# Gantry sheet loader with powered roller table

**Who needs it, and why**
- Our customers cut and fold long sheet. Two people lift each sheet from a stack onto the line, which is slow and hurts backs.
- We build such lines to order. The loader must take one sheet at a time from the stack, lay it on its own roller table, square it and feed it to the next machine.

**Volume and cost**
- 30 a year, ordered one at a time.
- Works cost: €55,000.
- Wearing parts must be available from trade suppliers.

**Sheets**
- Steel, stainless steel and aluminium, 2 or 3 mm thick, often oily.
- 4,000 or 4,200 mm long, 1,000 or 1,250 mm wide. The wide steel and stainless sheets are 2 mm only.
- Payload: 100 kg.

**Performance**
- One sheet every 40 s, in two shifts.
- Sheets leave square to the line within 2 mm over their length.
- Loss of power or air must drop neither the sheet nor any part of the machine.

**Site and neighbours**
- Roller tops at 900 mm, to suit the next machine.
- The stack lies on the site's pallet table, parallel to the roller table, with 1,850 mm between their centre lines. Its top sheet is 750 to 1,000 mm above the floor.
- A fork truck serves the stack from the side away from the roller table. Nothing may stand on the floor beyond the roller table.
- Room for the machine and everything that moves on it: 7.0 × 5.0 m, 3.4 m high.
- Mass: 3,000 kg at most.
- The floor is 250 mm of concrete and may be drilled.
- Supply: 400 V three-phase, air at 6 bar.
- The site fences the travel zone and fits a gate switch.

**Standard**
- Electrical equipment to IEC 60204-1.

---

## What has to move

A steel sheet of 4.2 × 1.0 × 0.003 m weighs 99 kg, so it uses the whole payload. I allow 235 kg for the lifting column with its gripper and 345 kg for the carriage. Then 335 kg hangs on the lift and 680 kg travels. Both are estimates, to be weighed. The next sheet can be fetched while the table feeds, so 0.6 m/s across and 0.5 m/s up are enough.

## Reaching the stack with no leg beside it

A bridge on two pairs of columns would be stiffer, but its far columns would bar the fork truck. I choose a cantilever. A tower of 700 × 610 mm stands on the near side, and two top beams run out over the table. The tower's runners pass under the table and end inside its far edge. The lifting column travels between the beams, so their tips stay untied.

The worst pull is the lift's 13 kN peak, 2.60 m beyond the upper braces. With the carriage's weight, each beam bears (13 × 2.60 + 3.4 × 1.4) / 2 = 19.3 kN m. A 200 × 100 × 8 tube has about 220 cm³, which gives 88 N/mm². The posts' 100 × 100 × 6 tube has 64 cm³ and would reach 302 N/mm², above the yield of S235.

The same peak acts 1,365 mm beyond the front feet and tips the frame with 17.7 kN m. Its own 950 kg or so, 1.3 m behind those feet, hold about 12 kN m. For a safety of 1.5, ballast at the very rear would have to add 14.6 kN m, or 620 kg, and the mass limit leaves about 400. So six M20 anchors hold the frame to the slab. Each rear one bears 14.6 / (2 × 2.32) = 3.1 kN, a small part of what such a stud holds 170 mm deep in concrete.

## Straight rails on a crooked frame

A welded frame isn't straight enough for profile rails. Milling it after welding needs a machine that takes the whole frame, for every unit. The cost aim decides against that. Two loose pads, 14.5 mm thick, are ground flat, levelled on shims, bedded in epoxy and screwed to the beams. A ground strip, 4 mm thick, lies between rack and master rail and lines up both.

Each size 35 rail has three long blocks at 220 mm pitch. At the lift's peak a front block bears 13 × 1.325 / (2 × 0.44) + 13 / 6 = 22 kN, against a rating of 60.2 kN.

## Driving and stopping two axes

A toothed belt costs less than a rack. On the lift, though, it would lie between the motor's brake and the load, and a broken belt would drop the column. Both axes therefore use the same 20-tooth pinion, which moves 200 mm a turn on a module 3 rack.

- **Traverse:** 6.4 N m × 10 / 0.0318 m = 2.0 kN, or 1.9 after losses. Moving 820 kg, rotor included, at 2 m/s² takes 1.6 kN. The 5.7 kN peak puts 181 N m on a gearbox that allows 240.
- **Lift:** 9.5 N m × 20 / 0.0318 m = 6.0 kN, or 5.5 after losses, against 3.3 kN of weight. The 13 kN peak uses the gearbox's whole 416 N m, so the amplifier is limited there. The weight brings 3,290 × 0.0318 / 20 = 5.2 N m to the motor, and its spring brake holds 16.

From 1 m/s, the motor's full speed, the carriage would bring 410 J, and the drive's full force would stop it in 410 / 5,700 = 72 mm. The limit switches trip 85 mm before the absorbers, which take 620 J each. A drive still pushing over their 50 mm would add 285 J and make 695, so the amplifier must cap the speed: at 0.6 m/s the sum is 433 J.

A telescopic lift would be lower, but it needs a second set of rails. The hall has room for a single column 1,330 mm tall. Two zone switches keep it low whenever it passes between the top beams.

## Holding a thin sheet flat

Magnets can't lift aluminium. Vacuum suits all three metals, and nitrile cups stand the oil. Eight cross arms at 565 mm pitch carry three 100 mm cups each. As a simple span, a 3 mm steel sheet sags 0.65 mm between arms. Four arms over the same length would let it sag 19 mm.

The cups hold 24 × 265 N = 6.4 kN, against 0.98 kN of weight. An emergency stop with the drive's full force, at 6.9 m/s², would push the sheet sideways with 690 N. That would need a friction coefficient of 0.13, which oily sheet may not reach. So the traverse is set to 0.6 m/s and to a stop ramp of 2.5 m/s². Both hold with and without a sheet, so nothing has to switch between two ramps. A stop takes 0.6² / (2 × 2.5) = 72 mm, within the switches' 85, and needs a coefficient of only 0.05. The lower speed costs about 1 s a crossing.

For 4,000 mm sheets the two end arms are bolted to second seats further in, with four screws each.

## A table with room for pins

A belt conveyor would leave no gaps for squaring pins. The table has 44 rollers, 50 mm across, at 138.1 mm pitch. This pitch is 14.5 links of 06B chain and leaves 88 mm between rollers, enough for 50 mm pins. One 0.75 kW gearmotor under the middle drives all rollers through short chain loops. Motorised rollers would be simpler to fit but dearer. The motor's 70 N m, or 60 after losses, gives 2.4 kN at the roller's surface, more than a sheet's whole weight.

A 4,200 mm sheet is fed 1,565 mm to a sensor, where its middle lies between two rows of three pins. Pneumatic cylinders of 40 mm bore close the rows. The fence cylinder pushes with 754 N and the pusher pulls with 633 N, so the fence stays on its stop.

As the sheet's tail leaves, one end pin may bear alone, 552 mm off centre. Each of the pusher's four guide bushes then takes 633 × 552 / (2 × 160) = 1,092 N. Plain bushes with a friction of 0.15 would resist with 655 N and jam. Ball bushes run free. The sheet also pushes 160 mm above the cylinder, which adds up to 633 N upright, so a bush bears 1,262 N in all. Its static rating is 1,570 N, but its dynamic rating is 980 N, so its life is to be tested. The rating gives 50 × (980 / 1,262)³ = 23 km at this load; if the bar slides further so loaded, it needs larger bushes.

## When power or air fails

The lift's brake closes without current. The ejectors' supply valves are open at rest, and a 50 litre tank behind a check valve keeps feeding them. Check valves also hold the vacuum in the cups' lines. All this only buys time. So when the valve terminal's pressure switch reads less than 5 bar, the controller lays the sheet down at once: on the table if that is clear and its pins are open, otherwise back on the stack. A full crossing and the lowering take about 6 s, and the tank's test must show that the air left at 5 bar lasts that long.

A power cut stops the drives as well. To lay the sheet down then, drives and controls need a backup supply. Its power and running time, its place on the machine and the way to isolate it have still to be worked out. The tank's test must include a power cut that stops the compressor too.

## Thirty a year

No piece earns a tool of its own. Frame, arm and table are mostly sawn S235 tube and laser-cut plate, welded. Holes that must agree across a weld are drilled or tapped afterwards, from a jig. The plates that seat blocks or gearboxes are milled while they are loose. Guards are folded DC01 sheet. Servos, gearboxes, rails, racks, cylinders, cups and 6003 bearings are bought.

## Leads, building and service

One energy chain lies in a tray between the top beams, another stands beside the column. The first bends at 75 mm for cables of up to 10 mm.

The frame is anchored first, then pads, rails and racks go on. Carriage and arm are lowered onto the blocks, and column, drives and gripper follow. The finished table slides in over the runners from the far side. Cabinet and operator's panel come last.

For service, a 12 mm plunger locks the column. Each gearbox plate has slots and a jack screw for setting the mesh. A lubricator oils both axes' racks through felt pinions.

## Check against the brief

- **Payload 100 kg:** met by the drives, brake, beams and cups worked out above; grip on oily sheet at an emergency stop is to be tested.
- **Sheet sizes:** met; the pins take 775 to 1,275 mm. Changing length means moving two arms by hand.
- **One sheet at a time:** not shown. The lift's amplifier weighs each pick, but a second 2 mm aluminium sheet adds only 22 kg to 257. If tests show that this goes unnoticed, a double-sheet sensor must be added.
- **40 s a sheet:** to be tested. Feeding, squaring and clearing the table add up to about 27 s.
- **Two shifts:** to be tested.
- **Square within 2 mm:** to be tested.
- **Power or air loss:** missed for power, because without a backup supply the loader can't lay its sheet down in a power cut. When only the air fails, it does. The brake holds three times the load; how long the tank holds the sheet is to be tested.
- **Roller height 900 mm:** met.
- **Stack:** met. The cups reach down to 627 mm and carry at up to 1,190 mm. The traverse has 1,930 mm between its switches.
- **Fork truck side:** met; the table's far edge is the last thing on the floor.
- **Room:** met, at 6.03 × 4.50 m with the widest sheet, and 3.04 m with the column raised.
- **Mass:** 2,600 kg by estimate, to be weighed.
- **IEC 60204-1:** to be tested; a lockable isolator, a key-only door latch and separate earth points are provided.
- **Supply and gate switch:** the drives take 400 V three-phase, and the cylinders are sized for 6 bar. The gate switch joins the stop buttons' loop, but the cabinet has no gland for its cable yet; one must be added.
- **Trade spares:** met for rails, racks, bearings, cups, chains and cylinders. Squaring pins, guide shafts, cup stems and cup springs wear too, but are our own pieces; trade parts must be found for them.
- **€55,000:** not costed; parts and hours must be priced before release. Loose ground pads, stock sections and the single roller motor serve it.

The operator's panel hangs far enough along the table to spare a body, not only a head. With 300 mm between panel and gripper's beam, a 4,200 mm sheet, which passes below the panel and 69 mm closer in plan, would leave 231 mm. A body needs 500 mm there (ISO 13854). The boom is therefore 2,380 mm long, and the panel clears the beam by 572 mm and the sheet by 503. Those 3 mm don't cover sheets that lie off on the stack: the buyer must say by how much they do, and the boom must grow by that. With about 8 kg at its end and 11 kg of its own, the boom's 70 × 40 × 3 tube sags 4.7 + 2.3 = 7 mm, which does no harm.

To the buyer: the model that follows doesn't yet have the backup supply for laying the sheet down in a power cut. The loader can't be released until it is in.

design.py (build123d, millimetres) builds the pieces and their assembly, and ends with product, the parts list, where each made piece names the folder of its shop programs. Its other words: bodies: what moves as one, the first standing still; joins: how the copies of a body hold; joints: a tree, each at 0 in the pose drawn; stops: copies that meet at the end of a range; couples: gears, screws, belts and cables; springs: their two ends; cables: drawn only; order: each copy with the way it comes from, and how far; show: about six seconds of the product at work; stands: false if it is held, hung or bolted down; mounted: what a wall, door or bench holds; carries: the load of its use; yearly: how many are made in a year; spec: the ratings, loads, sizes and flows of such a product; drives: what moves each axis; tools: tool points with their payload; tolerances: datums, sizes and fits that matter, by piece. Part 1 of 6:

FILE: design.py
"""Cantilever gantry sheet loader with a powered roller table.

x runs along the table, y along the top beams (the machine's X axis), z up.
The origin is on the floor, in the middle of the tower's back.
"""
import math

from build123d import *


PX, NX, PY, NY, PZ, NZ = (1, 0, 0), (-1, 0, 0), (0, 1, 0), (0, -1, 0), (0, 0, 1), (0, 0, -1)
STAND, HANG = (Align.CENTER, Align.CENTER, Align.MIN), (Align.CENTER, Align.CENTER, Align.MAX)
SIDES = (1, -1)
PITCH = {3: 0.5, 4: 0.7, 5: 0.8, 6: 1, 8: 1.25, 10: 1.5, 12: 1.75, 20: 2.5}
CORE = {3: 2.5, 4: 3.3, 5: 4.2, 6: 5, 8: 6.8, 10: 8.5, 12: 10.2, 20: 17.5}
CLEAR = {3: 3.4, 4: 4.5, 5: 5.5, 6: 6.6, 8: 9, 10: 11, 12: 13.5, 20: 22}
LEAD, COUNTERBORE = 0.5, 15  # lead-in chamfers; sunk heads of M8 screws
EDGE_BREAK = 0.3  # ground off the open cut edges of pieces too large to tumble; they are drawn square
VENT = 6  # lets the air out of a tube that is welded shut


def row(count, pitch, middle=0):
    return [middle + (k - (count - 1) / 2) * pitch for k in range(count)]


def corners(dx, dy, x=0, y=0):
    return [(u, v) for u in row(2, dx, x) for v in row(2, dy, y)]


# C-frame
TOWER_W, TOWER_D, TOWER_H = 700, 610, 1630
POST, GIRDER_H = 100, 200  # runners and top beams are as wide as a post
POST_WALL, GIRDER_WALL = 6, 8
PLATE, FOOT_T = 10, 20
FRAME_X = (TOWER_W - POST) / 2
FRAME_IN, FRAME_OUT = TOWER_W / 2 - POST, TOWER_W / 2
POST_Y = (POST / 2, TOWER_D - POST / 2)
RUNNER_L, RUNNER_TOP = 2440, FOOT_T + GIRDER_H
FOOT_W, FOOT_L, FOOT_COVER_T = 190, 150, 5
FOOT_SLOPE = Vector(POST + PLATE - FOOT_W, 0, GIRDER_H - 2 * PLATE)
FOOT_Y = (FOOT_L / 2, RUNNER_L / 2, RUNNER_L - FOOT_L / 2)
FOOT_TAB, ANCHOR_X, ANCHOR_OFF, ANCHOR_WAYS = 70, 212, 45, (1, 1, -1)  # the anchors stand inside the runners, clear of the rungs
RUNG_Z = (RUNNER_TOP - POST / 2, 620, 1130, 1580)
UPPER_BRACE_Z, UPPER_BRACE_ANGLE = 1402, 21
LOWER_BRACE_Z, LOWER_BRACE_ANGLE = 595, 33
UPPER_BRACE_L = (TOWER_H - UPPER_BRACE_Z) / math.sin(math.radians(UPPER_BRACE_ANGLE))
LOWER_BRACE_L = (LOWER_BRACE_Z - RUNNER_TOP) / math.sin(math.radians(LOWER_BRACE_ANGLE))
TOP_Y, TOP_L, TOP_Z = -50, 3070, TOWER_H + GIRDER_H / 2
FRAME_TOP = TOWER_H + GIRDER_H
DUCT_Y, DUCT_Z, DUCT_D = (340, 470, 637), 1710, 50  # cable ways through the far top beam
PENDANT_DUCT_Y, PENDANT_DUCT_D = 150, 25
SHELF_Y, SHELF_Z, SHELF_T, SHELF_TIES = (290, 700), 1689, 3, row(3, 140, -20)

# Profile rails: width, height, waist. Blocks: height, gap, width, body, flange, length, steel length, screw pitches, thread, its depth
PAD_T, DATUM_T, DATUM_PITCH, DATUM_DOWEL = 14.5, 4, 320, (8, 16)  # a dowelled strip between rack and master rail is the shoulder of both
X_RAIL, X_BLOCK = (34, 29, 25), (48, 7.5, 100, 68, 18, 138, 106, 82, 62, 10, 18)
Z_RAIL, Z_BLOCK = (28, 26, 20.5), (45, 6, 60, 60, 10, 97, 70, 40, 40, 8, 10)
RAIL_PITCH, RAIL_SINK = 80, 12
X_RAIL_Y, X_RAIL_L = -30, 3040
X_RAIL_HOLES = row(38, RAIL_PITCH, X_RAIL_L / 2)
Z_RAIL_Z, Z_RAIL_L, Z_RAIL_X = 1610, 1160, 130  # at both ends of the lift, 36 of rail or more stand beyond the blocks
Z_RAIL_HOLES = row(15, RAIL_PITCH, Z_RAIL_L / 2)
X_PAD_Y, X_PAD_L, X_PAD_W, X_DRIVE_PAD = TOP_Y - PLATE, TOP_L + 2 * PLATE, 70, (228, 338)
X_PAD_SCREWS, PAD_SINK = row(19, 2 * RAIL_PITCH, X_RAIL_Y + X_RAIL_L / 2), (19, 0.5)  # their heads lie 0.5 under the rails
Z_PAD_W, Z_DRIVE_PAD = 30, (73, 145)
X_SEAT_Z = FRAME_TOP + PAD_T

# Helical racks and pinions
MODULE, TEETH, TOOTH_PITCH = 3, 20, 10
HELIX = math.acos(math.pi * MODULE / TOOTH_PITCH)
PRESSURE = math.atan(math.tan(math.radians(20)) / math.cos(HELIX))
PINION_R, PINION_W, FELT_W = TEETH * TOOTH_PITCH / 2 / math.pi, 31, 22
RACK, RACK_L, RACK_HOLE_X, RACK_SINK = 29, 1160, 16, 9
RACK_HOLES, RACK_DOWEL = row(7, 180, RACK_L / 2), (8, 40)
RACK_DOWEL_Y = sum(RACK_HOLES[2:4]) / 2  # one dowel takes a rack's thrust; the datum strip keeps it in line
RACK_PRESS = RACK_DOWEL[0] - 0.03
PINION_L, PINION_HUB, PINION_KEY = 63, 56, (10, 8, 56)  # keyed and clamped
PINION_PLAY, PINION_SLIT, PINION_COLLAR = 0.02, 2, 26  # H7/h6: it slides on by hand, so no press loads the gearbox's bearings
PINION_CLAMP = (-22, 7, PINION_L - PINION_W / 2 - PINION_COLLAR / 2)  # the seat of the hub's screw, opposite the key
X_RACK_X, Z_RACK_X = 224, 69  # pitch lines
X_RACK_Y = (X_PAD_Y, X_PAD_Y + RACK_L)
X_DATUM, Z_DATUM = ((rack + RACK - MODULE - x, -rail[0] / 2) for rack, x, rail in ((X_RACK_X, FRAME_X, X_RAIL), (Z_RACK_X, Z_RAIL_X, Z_RAIL)))  # the strips' edges, from the rails
FELT_OFFSETS, FELT_DROP, FELT_BORE, FELT_COLLAR, FELT_STUD, FELT_RELIEF, FELT_THREAD = (90, -130), 19, 12, 20, 16, 7.7, 11
FELT_JOURNAL, FELT_SHOULDER, FELT_END = FELT_BORE - 0.2, FELT_DROP - 0.2, FELT_DROP + FELT_W + 0.4
FELT_FLATS, FELT_PORT, FELT_OIL_D, FELT_OIL_Z = (17, 9), 7, 3, FELT_DROP + 6
WASHER_D, WASHER_T, WASHER_SINK, FITTING_L = 44, 8, 22.4, 14

# Servo drives: flange 130 with pilot 110 and holes on 145; gearbox with pilot 110, holes on 130 and shaft 32
SERVO, SERVO_SHAFT, PILOT, OUTPUT_D, OUTPUT_L = 130, 22, 110, 32, 80  # the pinion ends 2 short of the rack's seat
OUTPUT_BEARING, OUTPUT_BEARING_Z = (68, 40, 19), (-4, 27)  # taper roller bearings 32008, back to back
SERVO_HOLES, GEARBOX_HOLES = corners(145 / 2 ** 0.5, 145 / 2 ** 0.5), corners(130 / 2 ** 0.5, 130 / 2 ** 0.5)
SERVO_FLANGE, ENCODER_L = 14, 56
POWER_PLUG, ENCODER_PLUG = (120, -30), (74, 32)  # out from the axis, and up from the motor's back
X_SERVO_L, Z_SERVO_L, X_GEARBOX_L, Z_GEARBOX_L = 172, 255, 147, 205
X_STATOR_L, Z_STATOR_L = 105, 145
SUN_CLAMP = (16, 7, 22)  # its screw: out from the axis, off the slit, down from the motor's face
MOUNT_W, MOUNT_H, MOUNT_T, MOUNT_SLIDE, MOUNT_SINK = 200, 150, 15, 4, 9
MOUNT_HOLES = corners(164, 110)
PINION_WAY, JACK_X, JACK_BLOCK, JACK_KEY_WAY = 90, -132, (20, 40, 15), 14  # a jack screw sets the mesh
JACK_HOLES, JACK_THREAD = [(JACK_X + JACK_BLOCK[0] / 2, v) for v in row(2, 24)], 12

# Carriage and arm
TRAVERSE, LIFT = (-1940, 160), (-535, 265)  # strokes until an absorber or the buffer is touched
CARRIAGE_Y, CARRIAGE_W, CARRIAGE_L, CARRIAGE_T, CARRIAGE_SEAT = 2320, 790, 590, 25, 6
CARRIAGE_SHOULDERS = (250, -248)  # the near blocks are pushed against theirs
CARRIAGE_Z = X_SEAT_Z + X_BLOCK[0] - CARRIAGE_SEAT
X_BLOCK_Y = row(3, 220, CARRIAGE_Y)
X_BLOCK_HOLES = [p for s in SIDES for y in X_BLOCK_Y for p in corners(*X_BLOCK[7:9], s * FRAME_X, y)]
X_DRIVE_X, X_DRIVE_Y, TONGUE_X, TONGUE_Y = X_RACK_X - PINION_R, 1950, 40, 1870
WINDOW_X, WINDOW_Y = 130, 2175  # cable way up into the arm
ARM_W, ARM_H, ARM_Y, ARM_TIP, ARM_BRACKET = 400, 170, X_BLOCK_Y[0] + PLATE / 2, 3565, 3810
ARM_IN = ARM_W / 2 - PLATE
ARM_Z = CARRIAGE_Z + CARRIAGE_T
ARM_MID, ARM_TOP = ARM_Z + ARM_H / 2, ARM_Z + ARM_H
ARM_HOLE, ARM_HOLES_Y = 75, row(2, 220, CARRIAGE_Y) + row(3, 310, 3113)
ARM_FLOOR_Y, RIB_TOP_X, REAR_HOLE, REAR_HOLES_X = 2575, 340, 70, (262, 25)
ARM_FOOT_W, ARM_FOOT_T, ARM_FOOT_Y, ARM_FOOT_HOLES = 50, 19.5, (2260, 2545), row(2, 320) + row(2, 240)  # the arm is bolted and dowelled on
ARM_SCREWS = [(x, y) for y in ARM_FOOT_Y for x in ARM_FOOT_HOLES]
TANK_D, TANK_L, TANK_DOME, TANK_Y, TANK_RISE, SADDLE_X, SADDLE_T = 290, 890, 110, 2380, 178, 157, 6
TANK_HOLES, TANK_PORTS_X = corners(250, 324), (-60, -100)
TANK_DUCT, OIL_DUCT_Y = (-80, 2620), 2890

# Ram and head
RAM_Y, RAM_W, RAM_D, RAM_Z, RAM_L, RAM_T = 3645, 290, 150, 1443, 1330, 8
RAM_FLARE_W, RAM_FLARE_H, RAM_FACE_HOLE, RAM_SIDE_HOLE = 384, 187, 115, 70
RAM_HOLES = row(5, 243, 646)
RAM_BACK = RAM_Y - RAM_D / 2
Z_SEAT_Y = RAM_BACK - PAD_T
HEAD_T, HEAD_H, HEAD_SEAT, HEAD_SHOULDERS = 25, 333, 3, (100, -98)
HEAD_FACE = Z_SEAT_Y - Z_BLOCK[0] + HEAD_SEAT
HEAD_Y = HEAD_FACE - HEAD_T
CHEEK_Y, CHEEK_BEVEL = (HEAD_Y - 150, HEAD_FACE + 10), 25  # the arm's sides rise to hold the head plate by its edges
HEAD_SHIM, HEAD_EDGE, HEAD_SCREWS, HEAD_DOWELS, HEAD_THREAD = 1, HEAD_T - HEAD_SEAT, (20, 130, 190, 310), (75, 240), 17
HEAD_HALF, HEAD_LINE = ARM_IN - HEAD_SHIM, HEAD_Y + HEAD_EDGE / 2
Z_BLOCK_Z = (1962, 2150)
Z_BLOCK_HOLES = [p for s in SIDES for z in Z_BLOCK_Z for p in corners(*Z_BLOCK[7:9], s * Z_RAIL_X, z)]
HEAD_SINK = 11
Z_DRIVE_X, Z_DRIVE_Z = Z_RACK_X - PINION_R, 2170
Z_PLUGS = [(Z_DRIVE_X - out, HEAD_Y - MOUNT_T - Z_GEARBOX_L - Z_SERVO_L - up) for out, up in (POWER_PLUG, ENCODER_PLUG)]
FLANGE_L, FLANGE_W, FLANGE_T, BEAM_PAD_T = 550, 220, 15, 12
FLANGE_HOLES, FLANGE_DOWELS = corners(500, 184) + corners(420, 184), [(-160, 95), (160, 95)]
DOWEL, DOWEL_SLIP, DOWEL_PRESS, DOWEL_DRILL, DOWEL_DEPTHS = (10, 24), 10.1, 9.97, 9.8, (17.5, 18)  # ISO 2338 m6; a blind hole's reamed and drilled depths

# Stops, switches and energy chains
BUFFER_D, BUFFER_H, STRIKER_W, STRIKER_T, BUFFER_THREAD = 40, 30, 40, 40, 11
X_ABSORBER, Z_ABSORBER = (33, 130, 50, 41), (25, 90, 25, 30)  # thread, body length, stroke, lock nut's flats
ABSORBER_PITCH, ABSORBER_NUT, ABSORBER_BUTTON, ABSORBER_OUT = 1.5, 8, 10, 30
X_BUFFER_X, X_BUFFER_Z, X_STOP = -224, 1795, (52, 60, 60)
X_STRIKER_L, X_STRIKER_HOLES, X_STRIKER_THREAD = 140, row(2, 50) + row(2, 110), 24
X_ABSORBER_Y = [CARRIAGE_Y + end + s * (X_STRIKER_L / 2 + ABSORBER_BUTTON + X_ABSORBER[2]) for end, s in zip(TRAVERSE, (-1, 1))]
Z_BUFFER_X, Z_BUFFER_Y, RAM_STOP, RAM_STOP_L = -168, 3595, 40, 50
Z_POST_Z = ARM_MID + 65
Z_ABSORBER_Z = Z_POST_Z + STRIKER_T / 2 + ABSORBER_OUT
Z_TIPS = (Z_ABSORBER_Z + Z_ABSORBER[2] + ABSORBER_BUTTON, ARM_MID - STRIKER_T / 2 - BUFFER_H)  # an absorber meets the falling ram, a buffer the rising one
RAM_STOP_Z = [tip - end + s * RAM_STOP_L / 2 for tip, end, s in zip(Z_TIPS, LIFT, SIDES)]
RAM_STOP_HOLES, RAM_STOP_SINK = row(2, 24), 18
SENSOR_D, SENSOR_L, SENSOR_GAP = 18, 95, 3
X_SENSOR_X, X_SENSOR_Y = -372, [CARRIAGE_Y + d for d in (-190, -30, 190)]  # rear limit, front limit, and zone: the ram is out over the stack
X_LIMIT = 85
X_CAM_W, X_CAM_TOP, X_CAM_L = 35, 1818, (150, 370)
X_CAM_Y = (X_SENSOR_Y[0] + TRAVERSE[0] + X_LIMIT - X_CAM_L[0], X_SENSOR_Y[1] + TRAVERSE[1] - X_LIMIT)
Z_SENSOR_Z = (Z_TIPS[1] - 18, Z_TIPS[0] + 22)  # limits, covered up to the solid stops; from 0.5 m/s the ram stops in 9 going up and 15 going down
ZONE_X, ZONE_Z, ZONE_LIFT, ZONE_CAM = -85, 2220, 50, (20, 20, 240)  # zone switch: the ram is too high to pass under the top beams
LOCK_Y, LOCK_Z, LOCK_D, LOCK_HOLE, LOCK_BOSS = 3698, 1931, 20, 13, (35, 35, 30)
LINK_H, LINK_PITCH, LINK_END, LINK_PLATE, LINK_PLAY = 26, 42, 40, 5, 1.5
X_CHAIN_W, X_CHAIN_R, X_CHAIN_Z = 74, 75, 1645  # both radii are 7.5 cable diameters; the upper run has 22 of headroom
X_CHAIN_FIXED, X_CHAIN_MOVING, X_CHAIN_LOOP = 1410, 2300, 2470
TRAY_Y, TRAY_L, TRAY_H, TRAY_T = 800, 1870, 30, 2
TRAY_W = X_CHAIN_W + 2 * (LINK_PLAY + TRAY_T)
X_CHAIN_X = FRAME_IN - TRAY_W / 2
HANGER_H = CARRIAGE_Z - X_CHAIN_Z - 2 * X_CHAIN_R - LINK_H / 2
HANGER_X, HANGER_W = 195, 30
Z_CHAIN_W, Z_CHAIN_R, Z_CHAIN_Y, GUIDE_L, GUIDE_LIP = 34, 60, 3650, 500, 14
GUIDE_W, GUIDE_D = 2 * (Z_CHAIN_R + TRAY_T) + LINK_H, Z_CHAIN_W + 2 * (LINK_PLAY + TRAY_T)
Z_CHAIN_X = GUIDE_D / 2 - ARM_IN
Z_LEAD_Y = Z_CHAIN_Y + 12  # the leads cross to the ram between the guide's lips
Z_CHAIN_FIXED, Z_CHAIN_MOVING, Z_CHAIN_LOOP, Z_CHAIN_WAY, Z_CHAIN_DUCT = 2020, 1945, 2350, 1985, 1989
CHAIN_LUG_L, CHAIN_LUG_T, CHAIN_HOLES = 38, 10, row(2, 20, LINK_END / 2)
JUNCTION_Y, JUNCTION_HOLES, OILER, OILER_HOLES = 2958, row(2, 140), (-120, 2800), row(2, 76)
ARM_DUCTS, ARM_DUCT_D = Z_PLUGS + [(OILER[0], OIL_DUCT_Y)], 40  # cable and oil ways

# Suction beam
BEAM_L, BEAM_W, BEAM_H = 4140, 150, 100
BEAM_WALL, BEAM_CAP_T, CROSS_WALL = 4, 3, 3
BEAM_TOP = RAM_Z - FLANGE_T - BEAM_PAD_T
BEAM_Z = BEAM_TOP - BEAM_H / 2
CROSS, CROSS_L, CROSS_X = 40, 990, row(8, 565)
SHORT_X = row(2, 3600)  # second seats of the end arms, for sheets from 3750 to 4100 long
CROSS_TOP = BEAM_TOP - BEAM_H - PLATE
CROSS_Z = CROSS_TOP - CROSS / 2
STRAP_L, STRAP_W, STRAP_T, STRAP_HOLES, STRAP_Y = 80, 25, 12, row(2, 54), row(2, 104, RAM_Y)
CUP_D, CUP_H, CUP_Z, CUP_OFFSET, CUP_Y, CUP_TRAVEL = 100, 37, 1140, 42, row(3, 350, RAM_Y), 30
CUPS = [(x + CUP_OFFSET, y) for x in CROSS_X for y in CUP_Y]
HOLDER_T, HOLDER_H, HOLDER_BACK, HOLDER_TIP, HOLDER_LUG, HOLDER_WINDOW, HOLDER_R = 24, 54, 30, 56, 22, 41.5, 5.2
WINDOW_R = 4.2  # less than the tube's corner; the window takes painted tube at its upper limit
BUSH_D, BUSH_FLANGE = 14, 2  # flanged bronze bush 10 x 14
STEM_D, STEM_GUIDE, STEM_THREAD, STEM_BORE, STEM_SPIGOT, STEM_RELIEF, STEM_PORT = 12, 9.95, 10, 4, 10, 8.4, 6
STEM_Z = CUP_Z + CUP_H
SPRING_L = CROSS_Z - HOLDER_LUG / 2 - BUSH_FLANGE - STEM_Z
SPRING_D, SPRING_WIRE, SPRING_FREE, SPRING_COILS = 15.5, 1.4, 110, 18
STEM_NUT = SPRING_L + BUSH_FLANGE + HOLDER_LUG
STEM_L = STEM_NUT + 13
EJECTOR_Y, EJECTOR_HOLES = 3425, row(2, 62)
HOSE_WAY_X, HOSE_WAY_Y, HOSE_WAY_D, STEM_WAY_D, FEED_WAY_X = -62, -20, 40, 50, 150
TERMINAL_HOLES = row(2, 150)
ELBOW_RISE, LONG_ELBOW_RISE = 13, 41  # the middle stems' long elbows face finger holes in the beam's far side
STACK_SENSOR_X, STACK_SENSOR, STACK_SENSOR_HOLES = 230, (50, 44, 22), row(2, 62)

# Roller table
TABLE_X, TABLE_Y, TABLE_W, TABLE_H = 945, 1770, 1800, 900
TABLE_L = 6000
NEAR, FAR = TABLE_Y - TABLE_W / 2, TABLE_Y + TABLE_W / 2
CHANNEL_H, CHANNEL_W, CHANNEL_T = 80, 40, 5  # the side rails open outward
NEAR_BACK, FAR_BACK = NEAR + CHANNEL_W, FAR - CHANNEL_W
NEAR_WEB, FAR_WEB = NEAR_BACK - CHANNEL_T, FAR_BACK + CHANNEL_T
LEG_W, LEG_D, LEG_WALL, LEG_X = 100, 50, 4, row(3, 1850, TABLE_X)
LEG_Y = row(2, TABLE_W - LEG_D, TABLE_Y)
LEGS = [(x, y) for y in LEG_Y for x in LEG_X]
LEG_Z, LEG_SOLE_T, LEG_TOP, LEG_HOLES = 40, 20, TABLE_H - CHANNEL_H, row(2, 60)
LONG_TIE_Z, CROSS_TIE_Z = 577, (245, 697)
LONG_TIE_L, CROSS_TIE_L = LEG_X[1] - LEG_X[0] - LEG_W, TABLE_W - 2 * LEG_D
CHAIN_PITCH, SPROCKET_TEETH, LOOP_SPAN, DRIVE_SPAN = 9.525, 17, 14.5, 39.5  # ISO 606 06B-1; spans in pitches
SPROCKET_R = CHAIN_PITCH / 2 / math.sin(math.pi / SPROCKET_TEETH)
ROLLERS, ROLLER_D, ROLLER_WALL, ROLLER_PITCH = 44, 50, 3, LOOP_SPAN * CHAIN_PITCH
ROLLER_X, ROLLER_Z = row(ROLLERS, ROLLER_PITCH, TABLE_X), TABLE_H - ROLLER_D / 2
ROLLER_ENDS = row(2, 1696, TABLE_Y)
HUB_L, HUB_SPIGOT, HUB_SPIGOT_D, HUB_BORE, SPROCKET_L, SPROCKET_ROWS = 26, 8, 43.8, 30, 38, (8, 24)
ROLLER_L = ROLLER_ENDS[1] - ROLLER_ENDS[0] - HUB_L - SPROCKET_L
BEARING_BORE, BEARING_D, BEARING_W = 17, 35, 10  # 6003, sealed, clearance C3
HUB_FIT, AXLE_FIT, AXLE_FLOAT = BEARING_D - 0.01, BEARING_BORE - 0.02, 0.5  # the turning outer rings are tight (M7), the standing inner rings slide (f6)
AXLE_D, AXLE_L, AXLE_THREAD = 18, FAR_BACK - NEAR_BACK, 18
AXLE_SHOULDERS = [y + s * (BEARING_W + AXLE_FLOAT) - NEAR_BACK for y, s in zip(ROLLER_ENDS, SIDES)]
DRIVEN = 23  # the gearmotor hangs between this roller and the one before
MOTOR_X, MOTOR_Y, MOTOR_HOLES = ROLLER_X[DRIVEN] - ROLLER_PITCH / 2, 2545, corners(126, 126)
MOTOR_Z = ROLLER_Z - math.sqrt((DRIVE_SPAN * CHAIN_PITCH) ** 2 - (ROLLER_PITCH / 2) ** 2)
MOTOR_PLATE_W, NUT_BAR = 240, (20, 150)
GUARD_W, GUARD_H, GUARD_LIP, GUARD_T, GUARD_Y, GUARD_SCREW_Y = 88, 12, 45, 2, 2662, 2645
GUARD_ENDS, GUARD_JOINTS = row(2, TABLE_L + 16, TABLE_X), [round(x) for x in row(2, 14 * ROLLER_PITCH, TABLE_X)]
GUARD_SPANS = [(GUARD_ENDS[0], GUARD_JOINTS[0] - 1), (GUARD_JOINTS[0] + 1, GUARD_JOINTS[1] - 1), (GUARD_JOINTS[1] + 1, GUARD_ENDS[1])]
GUARD_X, GUARD_HOLES = [sum(span) / 2 for span in GUARD_SPANS], row(3, 900)
GUARD_SCREWS = [(x + u, GUARD_SCREW_Y) for x in GUARD_X for u in GUARD_HOLES]
PAN_Y, PAN_Z, PAN_H, PAN_SCREW_Y, PAN_GAP = (2583, 2665), LEG_TOP - GUARD_T, 89, 2652, 2  # pans and a case shut the chains in
PAN_SPANS = [GUARD_SPANS[0], (GUARD_SPANS[1][0], round(MOTOR_X) - 98), (round(MOTOR_X) + 99, GUARD_ENDS[1])]
PAN_SCREWS = [(x, PAN_SCREW_Y) for a, b in PAN_SPANS for x in row(4, (b - a) // 3 - 100, (a + b) // 2)]
GUARD_SLIDE = 2  # guards and pans have slots, under the screws' heads, that take up the scatter of the rail's holes
FOLD_OUT = 2 * GUARD_T + 1  # from a flat's edge to the outside of its flange
CASE_Y, CASE_FOOT, CASE_HEAD, CASE_HORN = PAN_Y[0] - FOLD_OUT, (38, -46), (92, 311), 19
UPPER_COVER, LOWER_COVER = (5, 182, 190, 140), (0, 110, 73, 70)  # off the motor's axis, width, height, screw pitch
SIDE_STOP_X, SIDE_STOP_Z, SIDE_STOP_H, SIDE_STOP_W, SIDE_STOP_D = 3537, 850, 148, 45, 35
STOP_PLATE_U, STOP_PLATE_H, STOP_PLATE_T, STOP_PLATE_Z, STOP_SLOT_U, STOP_PAD = (-28, 48), 90, 6, 861, 35, (60, 40)
SHEET_SENSOR_Y, SHEET_SENSOR_Z, STAND_W, STAND_L, STAND_H, STAND_T = 1500, 895, 40, 50, 120, 4
EDGE_SENSOR_X, SENSOR_ARM_T = TABLE_X + 20 * ROLLER_PITCH, 15  # the sheet's leading edge stops here, with its middle between the pins
STAND_HOLE, TABLE_DUCT_Z, TABLE_DUCT_D = 30, 841, 20
REST, REST_Z, REST_X = (40, 80, 6), LEG_TOP, row(9, 460, 1640)  # the table's cables are tied to these rests
STATION_X, STATION_Z, STATION_DUCT_X, STATION_HOLES = 3707, 860, 3815, row(2, 84)

# Alignment pins and their slides
PIN_D, PIN_TOP, PIN_X, PIN_THREAD = 50, 940, row(3, 4 * ROLLER_PITCH, TABLE_X + 5 * ROLLER_PITCH), 24
FENCE_Y, PUSHER_Y, FENCE_STROKE, PUSHER_STROKE, PUSHER_OPEN = 1075, 2200, 80, 500, 280
PUSHER_RANGE = (-PUSHER_OPEN, PUSHER_STROKE - PUSHER_OPEN)  # against the set fence the pins open to 1275 and close to 775
PIN_Z, PIN_BEARING_Z, PIN_POST_D, PIN_COLLAR, PIN_TOP_THREAD = 888, 890, 36, (22, 4), 17  # each pin is a roller on two 6003 bearings
PIN_POST_TOP = PIN_BEARING_Z + 2 * BEARING_W + 0.2
SHAFT_D, SHAFT_L, SHAFT_X, SHAFT_Z = 25, 1780, (1410, 2020), 757
SHAFT_LEAD, PIN_LEAD = (0.5, 0.5), 3
SUPPORT_RISE, SUPPORT_HOLES = 35, row(2, 56)  # SK25
PILLAR_Z = LONG_TIE_Z + LEG_W / 2
PILLAR_H, PILLAR_D, PILLAR_FLANGE_D, PILLAR_FLANGE = SHAFT_Z - SUPPORT_RISE - PILLAR_Z, 38, 70, 10
SLIDER_W, SLIDER_L, SLIDER_SEAT, SLIDER_RISE, SLIDER_HOLES = 76, 67, 72, 26, corners(54, 50)  # SC25UU
PUSHER_SLIDERS, FENCE_SLIDERS = (-45, 115), (-30, 170)  # from the pins: two blocks on each shaft hold the bar square when one end pin bears alone
BAR_Z, BAR_W, BAR_T, PUSHER_REACH, FENCE_REACH, LUG_T, LUG_W = SHAFT_Z + SLIDER_RISE, 80, 15, 70, 100, 12, 50
CYLINDER, CYLINDER_BODY, CYLINDER_NOSE, CYLINDER_PILOT, CYLINDER_HOLES = 54, 105, 30, 35, corners(38, 38)  # ISO 15552, bore 40
# Both cylinders lie under the middle pins. The fence's pushes, 754 N, and so stays on its stop against the pusher's, which pulls, 633 N
CYLINDER_Z, YOKE_T, YOKE_H, YOKE_CROWN, YOKE_BORE = 740, 15, 74, 25, SHAFT_D + 0.03
PISTON_MID, REED = 52, (6, 8, 30)
PUSHER_FACE = PUSHER_Y - PUSHER_REACH - PUSHER_RANGE[1] - CYLINDER_NOSE
FENCE_FACE = FENCE_Y + FENCE_REACH - LUG_T - CYLINDER_NOSE
VALVE_X, VALVE_HOLES, TABLE_BOX_X = (1500, 1690, 1880), row(2, 22), 1200  # dump valve, fence, pusher

# The rated sheet: steel, 99 kg, with 72 beyond the end cups' lips. It is laid down at WORK_Y
PAYLOAD_KG, WORK_L, WORK_W, WORK_T, WORK_Y = 100, 4200, 1000, 3, 1800
LAY_DOWN, SQUARED = TABLE_H + WORK_T - CUP_Z, PUSHER_Y - FENCE_Y - FENCE_STROKE - PIN_D - WORK_W
FEED_IN = round(math.degrees((EDGE_SENSOR_X - CUP_OFFSET - WORK_L / 2) / (ROLLER_D / 2)))

# Cabinet
CABINET_W, CABINET_H, CABINET_D, CABINET_LIP, SHEET = 600, 810, 300, 20, 2
CABINET_Y, CABINET_Z = TOWER_D / 2, TOWER_H - CABINET_H / 2
CABINET_HOLES = corners(TOWER_D - POST, 650)
DOOR_D, DOOR_SWING, HINGE_V, HINGE_D = 14, 112.5, row(2, 560), 12
DOOR_GAP, DOOR_SEAL = 3.5, (12, 5)  # the hollow seal is squeezed by 30%; only its outside is drawn
DOOR_FACE = CABINET_D + 2 * SHEET + DOOR_GAP + DOOR_D
BUMPER_X, BUMPER_D, BUMPER_H = -1177.3, 20, 40  # the open door meets it on the near side rail
PANEL_W, PANEL_H, PANEL_T, STANDOFF = 550, 740, 4, 20
GLAND_HOLE, BUTTON_HOLE, SMALL_BUTTON_HOLE = 20.5, 22.3, 16.2  # M20 glands; IEC 60947-5-1 cut-outs
LATCH_GRIP = DOOR_FACE - CABINET_D
ROOF_GLANDS = [(x, y) for y in DUCT_Y[:2] for x in (-440, -490)] + [(-590, DUCT_Y[1]), (-440, PENDANT_DUCT_Y), (-540, DUCT_Y[0])]
SIDE_GLANDS = [(x, 880) for x in row(4, 45, -540)]
LAMP, LAMP_H = (-500, 424), 327
REGULATOR, REGULATOR_HOLES = (-540, 1250), row(2, 70)
G_HALF, G_PITCH = 20.96, 1.814  # ISO 228 G1/2
AIR_PORT = (26, 0, 18)  # an elbow turns the air nipple upward, out of the door's swing
DOOR_STOP, DOOR_LATCH, DOOR_VENTS = (120, 80), (255, 0), [(0, -280), (0, 280)]
VENT_CUT, VENT_HOLES = 124, corners(138, 138)
DIN_V, DIN_L, DIN_HOLES = (-20, -220), 520, row(2, 500)
PANEL_UNITS = {  # across, up, width, height, depth
    "X amplifier": (-170, 220, 90, 200, 180), "Z amplifier": (-60, 220, 100, 200, 180), "Inverter": (50, 220, 75, 150, 140),
    "Braking resistor": (125, 220, 40, 200, 60), "Mains filter": (195, 220, 60, 180, 80), "Brake module": (-245, 220, 30, 100, 70)}
RAIL_UNITS = {
    "PLC": (-150, DIN_V[0], 170, 90, 85), "Safety relay": (-35, DIN_V[0], 45, 100, 115), "Power supply": (25, DIN_V[0], 60, 125, 115),
    "Contactor pair": (110, DIN_V[0], 90, 80, 85), "Breaker": (200, DIN_V[0], 72, 85, 70),
    "Terminal strip": (-66, DIN_V[1], 288, 48, 45), "Branch breakers": (162, DIN_V[1], 162, 80, 70)}
BOARD, BOARD_AT, BOARD_HOLES, BOARD_RISE = (100, 70, 1.6), (150, -310), corners(90, 60), 10
DOOR_EARTH, SHELL_EARTH, ISOLATOR = (-200, -150), (-440, 950), (SIDE_GLANDS[0][0], 1075)
TABLE_EARTH_X = -660

# Pendant
BOOM_Y, BOOM_Z, BOOM_H, BOOM_W, BOOM_WALL, BOOM_L = 2900, 1737, 70, 40, 3, 2380
BOOM_SKEW = 15  # with the boom's length it leaves a body's 500 (ISO 13854) between the pendant and the end of a passing 4200 sheet
BOOM_FLANGE, BOOM_HOLES = (200, 150, 12), corners(160, 110)
PENDANT_W, PENDANT_H, PENDANT_D, PENDANT_TOP = 290, 335, 80, 1571
NECK, NECK_HOLES, NECK_WAY = (76, 90), corners(44, 68), 25
DROP_L = BOOM_Z - BOOM_H / 2 - PENDANT_TOP - PLATE
SCREEN_V, SCREEN_CUT, SCREEN_HOLES, GLASS = 22, (220, 176), corners(236, 190), (216, 150)
BUTTON_V, BUTTON_U, STOP_U = -132, row(4, 50, -35), 95
HANDLE_V, HANDLE_HOLES = 10, row(2, 104)
BACK_T, COVER, COVER_HOLES = 4, (280, 325), corners(264, 200)  # the pendant's back and ends

# Grommets: hole and wall
GROMMETS = {
    "Duct": (DUCT_D, GIRDER_WALL), "Pendant": (PENDANT_DUCT_D, GIRDER_WALL), "Neck": (NECK_WAY, BACK_T + PLATE), "Table": (TABLE_DUCT_D, CHANNEL_T),
    "Arm": (ARM_DUCT_D, PLATE), "Arm side": (ARM_HOLE, PLATE), "Arm rear": (REAR_HOLE, PLATE),
    "Ram side": (RAM_SIDE_HOLE, RAM_T), "Ram face": (RAM_FACE_HOLE, RAM_T), "Feed": (STEM_WAY_D, BEAM_WALL), "Beam": (HOSE_WAY_D, BEAM_WALL)}


# ---- Features that many pieces share

def place(x, y, z, up=PZ, along=None):
    """A place whose z points up and whose x points along."""
    return Location(Plane((x, y, z), x_dir=along or (PY if up in (PX, NX) else PX), z_dir=up))


def holes(d, depth, points, z=0, up=PZ):
    """Holes in the piece being built, sunk into a face that looks up; points without a height lie at z."""
    with Locations([place(*(*p, z)[:3], up) for p in points]):
        Cylinder(d / 2, depth, align=HANG, mode=Mode.SUBTRACT)


def blind_hole(d, depth, core, drilled, point, up):
    """A tapped or reamed blind hole with its core hole and drill point."""
    holes(d, depth, [point], up=up)
    holes(core, drilled, [point], up=up)
    with Locations(place(*point, up) * place(0, 0, -drilled, NZ)):
        Cone(core / 2, 0, 0.3 * core, align=STAND, mode=Mode.SUBTRACT)


def blind_thread(size, depth, point, up):
    blind_hole(size, depth, CORE[size], depth + 3 * PITCH[size], point, up)


def block(xs, ys, zs, mode=Mode.ADD):
    with Locations([tuple(sum(span) / 2 for span in (xs, ys, zs))]):
        Box(*(abs(span[1] - span[0]) for span in (xs, ys, zs)), mode=mode)


def boss(d, height, points=((0, 0),), z=0, up=PZ):
    with Locations([place(*(*p, z)[:3], up) for p in points]):
        Cylinder(d / 2, height, align=STAND)


def hexagon(flats, height, z=0):
    with BuildSketch(Plane.XY.offset(z)) as outline:
        RegularPolygon(flats / 2, 6, major_radius=False)
    extrude(outline.sketch, amount=height)


def tube(w, h, wall, length, start=0, end=0):
    """Hot-finished hollow section along x from 0, w along y; its ends lean by start and end degrees."""
    with BuildPart() as bar:
        with BuildSketch(Plane.YZ.offset(-2 * h)):
            RectangleRounded(w, h, 1.5 * wall)
            RectangleRounded(w - 2 * wall, h - 2 * wall, wall / 2, mode=Mode.SUBTRACT)
        extrude(amount=length + 4 * h)
        for x, lean, keep in ((0, start, Keep.TOP), (length, end, Keep.BOTTOM)):
            split(bisect_by=Plane((x, 0, 0), z_dir=Vector(PX).rotate(Axis.Y, lean)), keep=keep)
    return bar.part


def plate(outline, thickness):
    with BuildPart() as cut:
        with BuildSketch():
            Polygon(*outline, align=None)
        extrude(amount=thickness, dir=PZ)
    return cut.part


def slab(w, h, thickness, radius=3):
    with BuildPart() as cut:
        with BuildSketch():
            RectangleRounded(w, h, radius)
        extrude(amount=thickness)
    return cut.part


def turned(profile):
    """A body of revolution about z from (diameter, z) points."""
    with BuildPart() as body:
        with BuildSketch(Plane.XZ):
            Polygon(*[(d / 2, z) for d, z in profile], align=None)
        revolve(axis=Axis.Z)
    return body.part


def folded(outside, thickness, length):
    """Sheet folded at right angles along y, inside radius one thickness. outside: its outer corners in x, z, turning left."""
    points = [Vector(p) for p in outside]
    normals = [(b - a).normalized().rotate(Axis.Z, 90) * thickness for a, b in zip(points, points[1:])]
    inside = [p + m + n for p, m, n in zip(points, [Vector()] + normals, normals + [Vector()])]
    with BuildPart() as sheet:
        with BuildSketch(Plane.XZ) as section:
            Polygon(*[(p.X, p.Y) for p in points + inside[::-1]], align=None)
            for bends, radius in ((inside[1:-1], thickness), (points[1:-1], 2 * thickness)):
                fillet([v for v in section.vertices() if any((Vector(v) - p).length < 0.01 for p in bends)], radius)
        extrude(amount=length / 2, both=True)
    return sheet.part


def channel(w, h, depth):
    """Sheet with two flanges toward -z; its outer face lies on z = 0."""
    return folded([(w / 2, -depth), (w / 2, 0), (-w / 2, 0), (-w / 2, -depth)], SHEET, h)


def flanged(outline, heights):
    """A guard's flat on z = 0, its corners anticlockwise; heights: the flange on the edge that follows a corner."""
    with BuildPart() as sheet:
        add(plate(outline, GUARD_T))
        for k, height in heights.items():
            a, b = Vector(outline[k]), Vector(outline[(k + 1) % len(outline)])
            with Locations(place(*((a + b) / 2), PZ, tuple((b - a).rotate(Axis.Z, -90)))):
                add(folded([(0, 0), (FOLD_OUT, 0), (FOLD_OUT, height)], GUARD_T, (b - a).length))
    return sheet.part


def frame_of(w, h, rim, thickness):
    with BuildPart() as frame:
        add(slab(w, h, thickness, 2 * SHEET))
        add(slab(w - 2 * rim, h - 2 * rim, thickness), mode=Mode.SUBTRACT)
    return frame.part


def vented(w, h, wall, length, start=0, end=0):
    with BuildPart() as bar:
        add(tube(w, h, wall, length, start, end))
        holes(VENT, wall, [(length / 2, 0, -h / 2)], up=NZ)
    return bar.part


# ---- C-frame

def make_foot_plate():
    with BuildPart() as foot:
        with Locations(((FOOT_W - FOOT_TAB) / 2, 0, -FOOT_T / 2)):
            add(slab(FOOT_W + FOOT_TAB, FOOT_L, FOOT_T))
        holes(CLEAR[20], FOOT_T, [(ANCHOR_X - FRAME_IN, ANCHOR_OFF)], FOOT_T / 2)
    return foot.part


def make_foot_cover():
    """Closes a foot's slope between its two gussets."""
    return slab(round(FOOT_SLOPE.length), FOOT_L - 2 * PLATE, FOOT_COVER_T)


def make_runner():
    return vented(POST, GIRDER_H, GIRDER_WALL, RUNNER_L - 2 * PLATE)


def make_runner_end():
    return plate([(0, 0), (FOOT_W, 0), (FOOT_W, PLATE), (POST + PLATE, GIRDER_H), (0, GIRDER_H)], PLATE)


def make_foot_gusset():
    return plate([(0, 0), (FOOT_W - POST, 0), (FOOT_W - POST, PLATE), (PLATE, GIRDER_H - PLATE), (0, GIRDER_H - PLATE)], PLATE)


def make_post():
    return vented(POST, POST, POST_WALL, TOWER_H - RUNNER_TOP)


def make_cabinet_post():
    with BuildPart() as post:
        add(make_post())
        holes(6, POST_WALL, [(CABINET_Z + v - RUNNER_TOP, 0, -POST / 2) for _, v in CABINET_HOLES[:2]], up=NZ)
        holes(5, POST_WALL, [(SHELL_EARTH[1] - RUNNER_TOP, -POST / 2, 0)], up=NY)  # earth point
    return post.part


def make_cross_rung():
    return vented(POST, POST, POST_WALL, 2 * FRAME_IN)


def make_side_rung():
    return vented(POST, POST, POST_WALL, TOWER_D - 2 * POST)


def make_upper_brace():
    return vented(POST, POST, POST_WALL, UPPER_BRACE_L, UPPER_BRACE_ANGLE, UPPER_BRACE_ANGLE - 90)


def make_lower_brace():
    return vented(POST, POST, POST_WALL, LOWER_BRACE_L, -LOWER_BRACE_ANGLE, 90 - LOWER_BRACE_ANGLE)


def top_beam():
    with BuildPart() as beam:
        add(tube(POST, GIRDER_H, GIRDER_WALL, TOP_L))
        holes(8, GIRDER_WALL, [(y - TOP_Y, 0) for y in X_PAD_SCREWS], GIRDER_H / 2)  # they set the rails' gauge: tapped on the welded frame
    return beam.part


def make_near_top_beam():
    with BuildPart() as beam:
        add(top_beam())
        x, z = BOOM_Y - TOP_Y, BOOM_Z - TOP_Z
        holes(8, GIRDER_WALL, [(x + u, -POST / 2, z + v) for u, v in BOOM_HOLES], up=NY)
        holes(PENDANT_DUCT_D, GIRDER_WALL, [(x, -POST / 2, z)], up=NY)
        holes(PENDANT_DUCT_D, GIRDER_WALL, [(PENDANT_DUCT_Y - TOP_Y, POST / 2, z)], up=PY)
    return beam.part


def make_far_top_beam():
    with BuildPart() as beam:
        add(top_beam())
        holes(DUCT_D, POST, [(y - TOP_Y, POST / 2, DUCT_Z - TOP_Z) for y in DUCT_Y], up=PY)
        holes(PENDANT_DUCT_D, POST, [(PENDANT_DUCT_Y - TOP_Y, POST / 2, BOOM_Z - TOP_Z)], up=PY)
    return beam.part


def make_top_beam_cap():
    return slab(POST, GIRDER_H, PLATE, 1.5 * GIRDER_WALL)


def make_top_tie():
    with BuildPart() as tie:
        add(tube(POST, GIRDER_H, GIRDER_WALL, 2 * FRAME_IN))
        holes(VENT, GIRDER_WALL, [(FRAME_IN, POST / 2, 0)], up=PY)
    return tie.part


def datum_dowels(edges, length):
    return [(sum(edges) / 2, y) for y in row(math.ceil(length / DATUM_PITCH), DATUM_PITCH)]


def datum_strip(edges, length):
    # The pad is too long for the mill, so its shoulder is a piece of its own
    with BuildPart() as strip:
        block(edges, row(2, length), (0, DATUM_T))
        holes(RACK_PRESS, DATUM_T, datum_dowels(edges, length), DATUM_T)
    return strip.part


def make_x_datum_strip():
    return datum_strip(X_DATUM, X_PAD_L)


def make_z_datum_strip():
    return datum_strip(Z_DATUM, Z_RAIL_L)


def pad(xs, length, rail, rack_x=0, racks=(), datum=(), screws=()):
    """A flat along y under a rail on x = 0, and under racks that start at those y."""
    with BuildPart() as flat:
        block(xs, row(2, length), (0, PAD_T))
        holes(8, PAD_T, [(0, y - length / 2) for y in rail], PAD_T)
        if screws:
            with Locations([(0, y - length / 2, PAD_T) for y in screws]):
                CounterSinkHole(CLEAR[8] / 2, PAD_SINK[0] / 2, counter_sink_angle=90)
        if racks:
            holes(RACK_PRESS, PAD_T, datum_dowels(datum, length), PAD_T)
            for d, pattern in ((8, RACK_HOLES), (RACK_PRESS, [RACK_DOWEL_Y])):
                holes(d, PAD_T, [(rack_x + RACK_HOLE_X, start + y - length / 2) for start in racks for y in pattern], PAD_T)
    return flat.part


def x_pad(xs, *rack):
    # It is finished loose. On the welded frame it is levelled on shims, bedded in epoxy and screwed down, so the beams' bow and twist don't reach the rails.
    # Shims and bed run out to nothing at the beams' high spots and aren't drawn
    return pad(xs, X_PAD_L, [X_RAIL_Y - X_PAD_Y + y for y in X_RAIL_HOLES], *rack, screws=[y - X_PAD_Y for y in X_PAD_SCREWS])


def make_x_rail_pad():
    """It has no shoulder: the second rail is lined up by running the carriage along the master rail."""
    return x_pad(row(2, X_PAD_W))


def make_x_drive_pad():
    return x_pad([x - FRAME_X for x in X_DRIVE_PAD], X_RACK_X - FRAME_X, [y - X_PAD_Y for y in X_RACK_Y], X_DATUM)


def make_x_stop():
    """Carries a shock absorber."""
    with BuildPart() as stop:
        block((0, X_STOP[0]), row(2, X_STOP[1]), row(2, X_STOP[2]))
        holes(X_ABSORBER[0], X_STOP[1], [(FRAME_IN + X_BUFFER_X, X_STOP[1] / 2, 0)], up=PY)
    return stop.part


def flat_bar(w, length, thickness):
    with BuildPart() as bar:
        block((0, w), (0, length), (0, thickness))
    return bar.part


def make_rear_cam():
    return flat_bar(X_CAM_W, X_CAM_L[0], PLATE)


def make_front_cam():
    return flat_bar(X_CAM_W, X_CAM_L[1], PLATE)


def make_cable_shelf():
    # Carries the cables from one top beam to the other; they are tied down through the slots
    with BuildPart() as shelf:
        block(row(2, 2 * FRAME_IN), SHELF_Y, (0, SHELF_T))
        with BuildSketch():
            with Locations([(x, v) for x in SHELF_TIES for y in DUCT_Y for v in row(2, 24, y)]):
                SlotOverall(12, 5)
            with Locations([(-FRAME_IN, y) for y in DUCT_Y]):
                RectangleRounded(12, DUCT_D + 6, 3)
        extrude(amount=SHELF_T, mode=Mode.SUBTRACT)
    return shelf.part


def make_chain_tray():
    with BuildPart() as tray:
        add(folded([(-TRAY_W / 2, TRAY_H), (-TRAY_W / 2, 0), (TRAY_W / 2, 0), (TRAY_W / 2, TRAY_H)], TRAY_T, TRAY_L))
        holes(CLEAR[5], TRAY_T, [(HANGER_X - X_CHAIN_X, X_CHAIN_FIXED + y - TRAY_Y - TRAY_L / 2) for y in CHAIN_HOLES], TRAY_T)
    return tray.part

# ---- Carriage and arm

def make_carriage_plate():
    """The underside is on z = 0. The two block seats are milled in the loose plate; the arm is bolted on."""
    w, back, tongue = CARRIAGE_W / 2, -CARRIAGE_L / 2, TONGUE_Y - CARRIAGE_Y
    drive_y = X_DRIVE_Y - CARRIAGE_Y
    with BuildPart() as base:
        add(plate([(-w, back), (TONGUE_X, back), (TONGUE_X, tongue), (w, tongue), (w, -back), (-w, -back)], CARRIAGE_T))
        fillet(base.edges().filter_by(Axis.Z), 10)
        with BuildSketch():
            with Locations((WINDOW_X, WINDOW_Y - CARRIAGE_Y)):
                RectangleRounded(90, 100, 15)
            with Locations((X_DRIVE_X, drive_y)):
                Circle(PINION_WAY / 2)
        extrude(amount=CARRIAGE_T, mode=Mode.SUBTRACT)
        with BuildSketch():
            with Locations([(x + math.copysign(150, x), 0) for x in CARRIAGE_SHOULDERS]):
                RectangleRounded(300, CARRIAGE_L + 80, 40)
        extrude(amount=CARRIAGE_SEAT, mode=Mode.SUBTRACT)
        holes(CLEAR[10], CARRIAGE_T, [(x, y - CARRIAGE_Y) for x, y in X_BLOCK_HOLES], CARRIAGE_T)
        holes(10, CARRIAGE_T, [(X_DRIVE_X + u, drive_y + v) for u, v in MOUNT_HOLES + [(0, FELT_OFFSETS[0])]], CARRIAGE_T)
        holes(SENSOR_D, CARRIAGE_T, [(X_SENSOR_X, y - CARRIAGE_Y) for y in X_SENSOR_Y], CARRIAGE_T)
        holes(CLEAR[12], CARRIAGE_T, [(x, y - CARRIAGE_Y) for x, y in ARM_SCREWS] + [(X_BUFFER_X, y) for y in X_STRIKER_HOLES], CARRIAGE_T)
        holes(DOWEL_SLIP, CARRIAGE_T, [(0, y - CARRIAGE_Y) for y in ARM_FOOT_Y], CARRIAGE_T)
        for u, v in JACK_HOLES:
            blind_thread(5, JACK_THREAD, (X_DRIVE_X + u, drive_y + v, CARRIAGE_T), PZ)
    return base.part


def make_arm_rear_plate():
    with BuildPart() as rear:
        add(plate([(-CARRIAGE_W / 2, 0), (CARRIAGE_W / 2, 0), (RIB_TOP_X, ARM_H), (-RIB_TOP_X, ARM_H)], PLATE))
        holes(REAR_HOLE, PLATE, [(x, ARM_H / 2) for x in REAR_HOLES_X], PLATE)
    return rear.part


def make_arm_rib():
    return plate([(0, 0), ((CARRIAGE_W - ARM_W) / 2, 0), (RIB_TOP_X - ARM_W / 2, ARM_H), (0, ARM_H)], PLATE)


def make_arm_foot():
    # A bar across the arm's underside; both are ground to one plane and drilled after welding
    with BuildPart() as foot:
        block(row(2, 2 * ARM_IN), row(2, ARM_FOOT_W), (0, ARM_FOOT_T))
        holes(12, ARM_FOOT_T, [(x, 0) for x in ARM_FOOT_HOLES], ARM_FOOT_T)
        holes(DOWEL_PRESS, ARM_FOOT_T, [(0, 0)], ARM_FOOT_T)
    return foot.part


def arm_side(*nose):
    """nose: the outline from the lower front corner up to the cheek's top, in y and height."""
    cheek = [(CHEEK_Y[0] + CHEEK_BEVEL, HEAD_H), (CHEEK_Y[0], HEAD_H - CHEEK_BEVEL), (CHEEK_Y[0], ARM_H)]
    with BuildPart() as side:
        add(plate([(0, 0), *[(y - ARM_Y, z) for y, z in (*nose, *cheek)], (0, ARM_H)], PLATE))
        holes(ARM_HOLE, PLATE, [(y - ARM_Y, ARM_H / 2) for y in ARM_HOLES_Y], PLATE)
        for d, heights in ((CLEAR[10], HEAD_SCREWS), (DOWEL_SLIP, HEAD_DOWELS)):
            holes(d, PLATE, [(HEAD_LINE - ARM_Y, z) for z in heights], PLATE)
    return side.part


def make_arm_near_side():
    return arm_side((ARM_TIP, 0), (ARM_TIP, ARM_H), (CHEEK_Y[1], ARM_H), (CHEEK_Y[1], HEAD_H))


def make_arm_far_side():
    # Runs on beside the ram, where it carries buffers, switches, lock and chain
    with BuildPart() as side:
        add(arm_side((ARM_BRACKET, 0), (ARM_BRACKET, ARM_H), (Z_BUFFER_Y + 45, ARM_H), (Z_BUFFER_Y + 25, HEAD_H)))
        holes(JACK_KEY_WAY, PLATE, [(HEAD_Y - JACK_BLOCK[2] / 2 - ARM_Y, Z_DRIVE_Z - ARM_Z)], PLATE)  # lets the key reach the jack screw
        holes(ARM_DUCT_D, PLATE, [(Z_CHAIN_Y + 2 * Z_CHAIN_R - ARM_Y, Z_CHAIN_DUCT - ARM_Z)], PLATE)  # cable way to the chain
        holes(SENSOR_D, PLATE, [(Z_BUFFER_Y - ARM_Y, z - ARM_Z) for z in Z_SENSOR_Z], PLATE)
        holes(CLEAR[LOCK_D], PLATE, [(LOCK_Y - ARM_Y, LOCK_Z - ARM_Z)], PLATE)
        holes(4, PLATE, [(JUNCTION_Y + u - ARM_Y, ARM_H / 2) for u in JUNCTION_HOLES], PLATE)
    return side.part


def make_arm_top():
    with BuildPart() as top:
        block(row(2, 2 * ARM_IN), (0, HEAD_Y - ARM_Y), (0, PLATE))
        holes(10, PLATE, [(u, TANK_Y + v - ARM_Y) for u, v in TANK_HOLES], PLATE)
        holes(5, PLATE, [(OILER[0] + u, OILER[1] - ARM_Y) for u in OILER_HOLES], PLATE)
        holes(ARM_HOLE, PLATE, [(TANK_DUCT[0], TANK_DUCT[1] - ARM_Y)], PLATE)  # hose way
        holes(ARM_DUCT_D, PLATE, [(x, y - ARM_Y) for x, y in ARM_DUCTS], PLATE)
    return top.part


def make_arm_floor():
    length = HEAD_Y - ARM_FLOOR_Y
    with BuildPart() as floor:
        block(row(2, 2 * ARM_IN), (0, length), (0, PLATE))
        with Locations((0, length - 190)):
            add(slab(240, 260, PLATE, 40), mode=Mode.SUBTRACT)  # hand hole to the cables and the oil line
    return floor.part
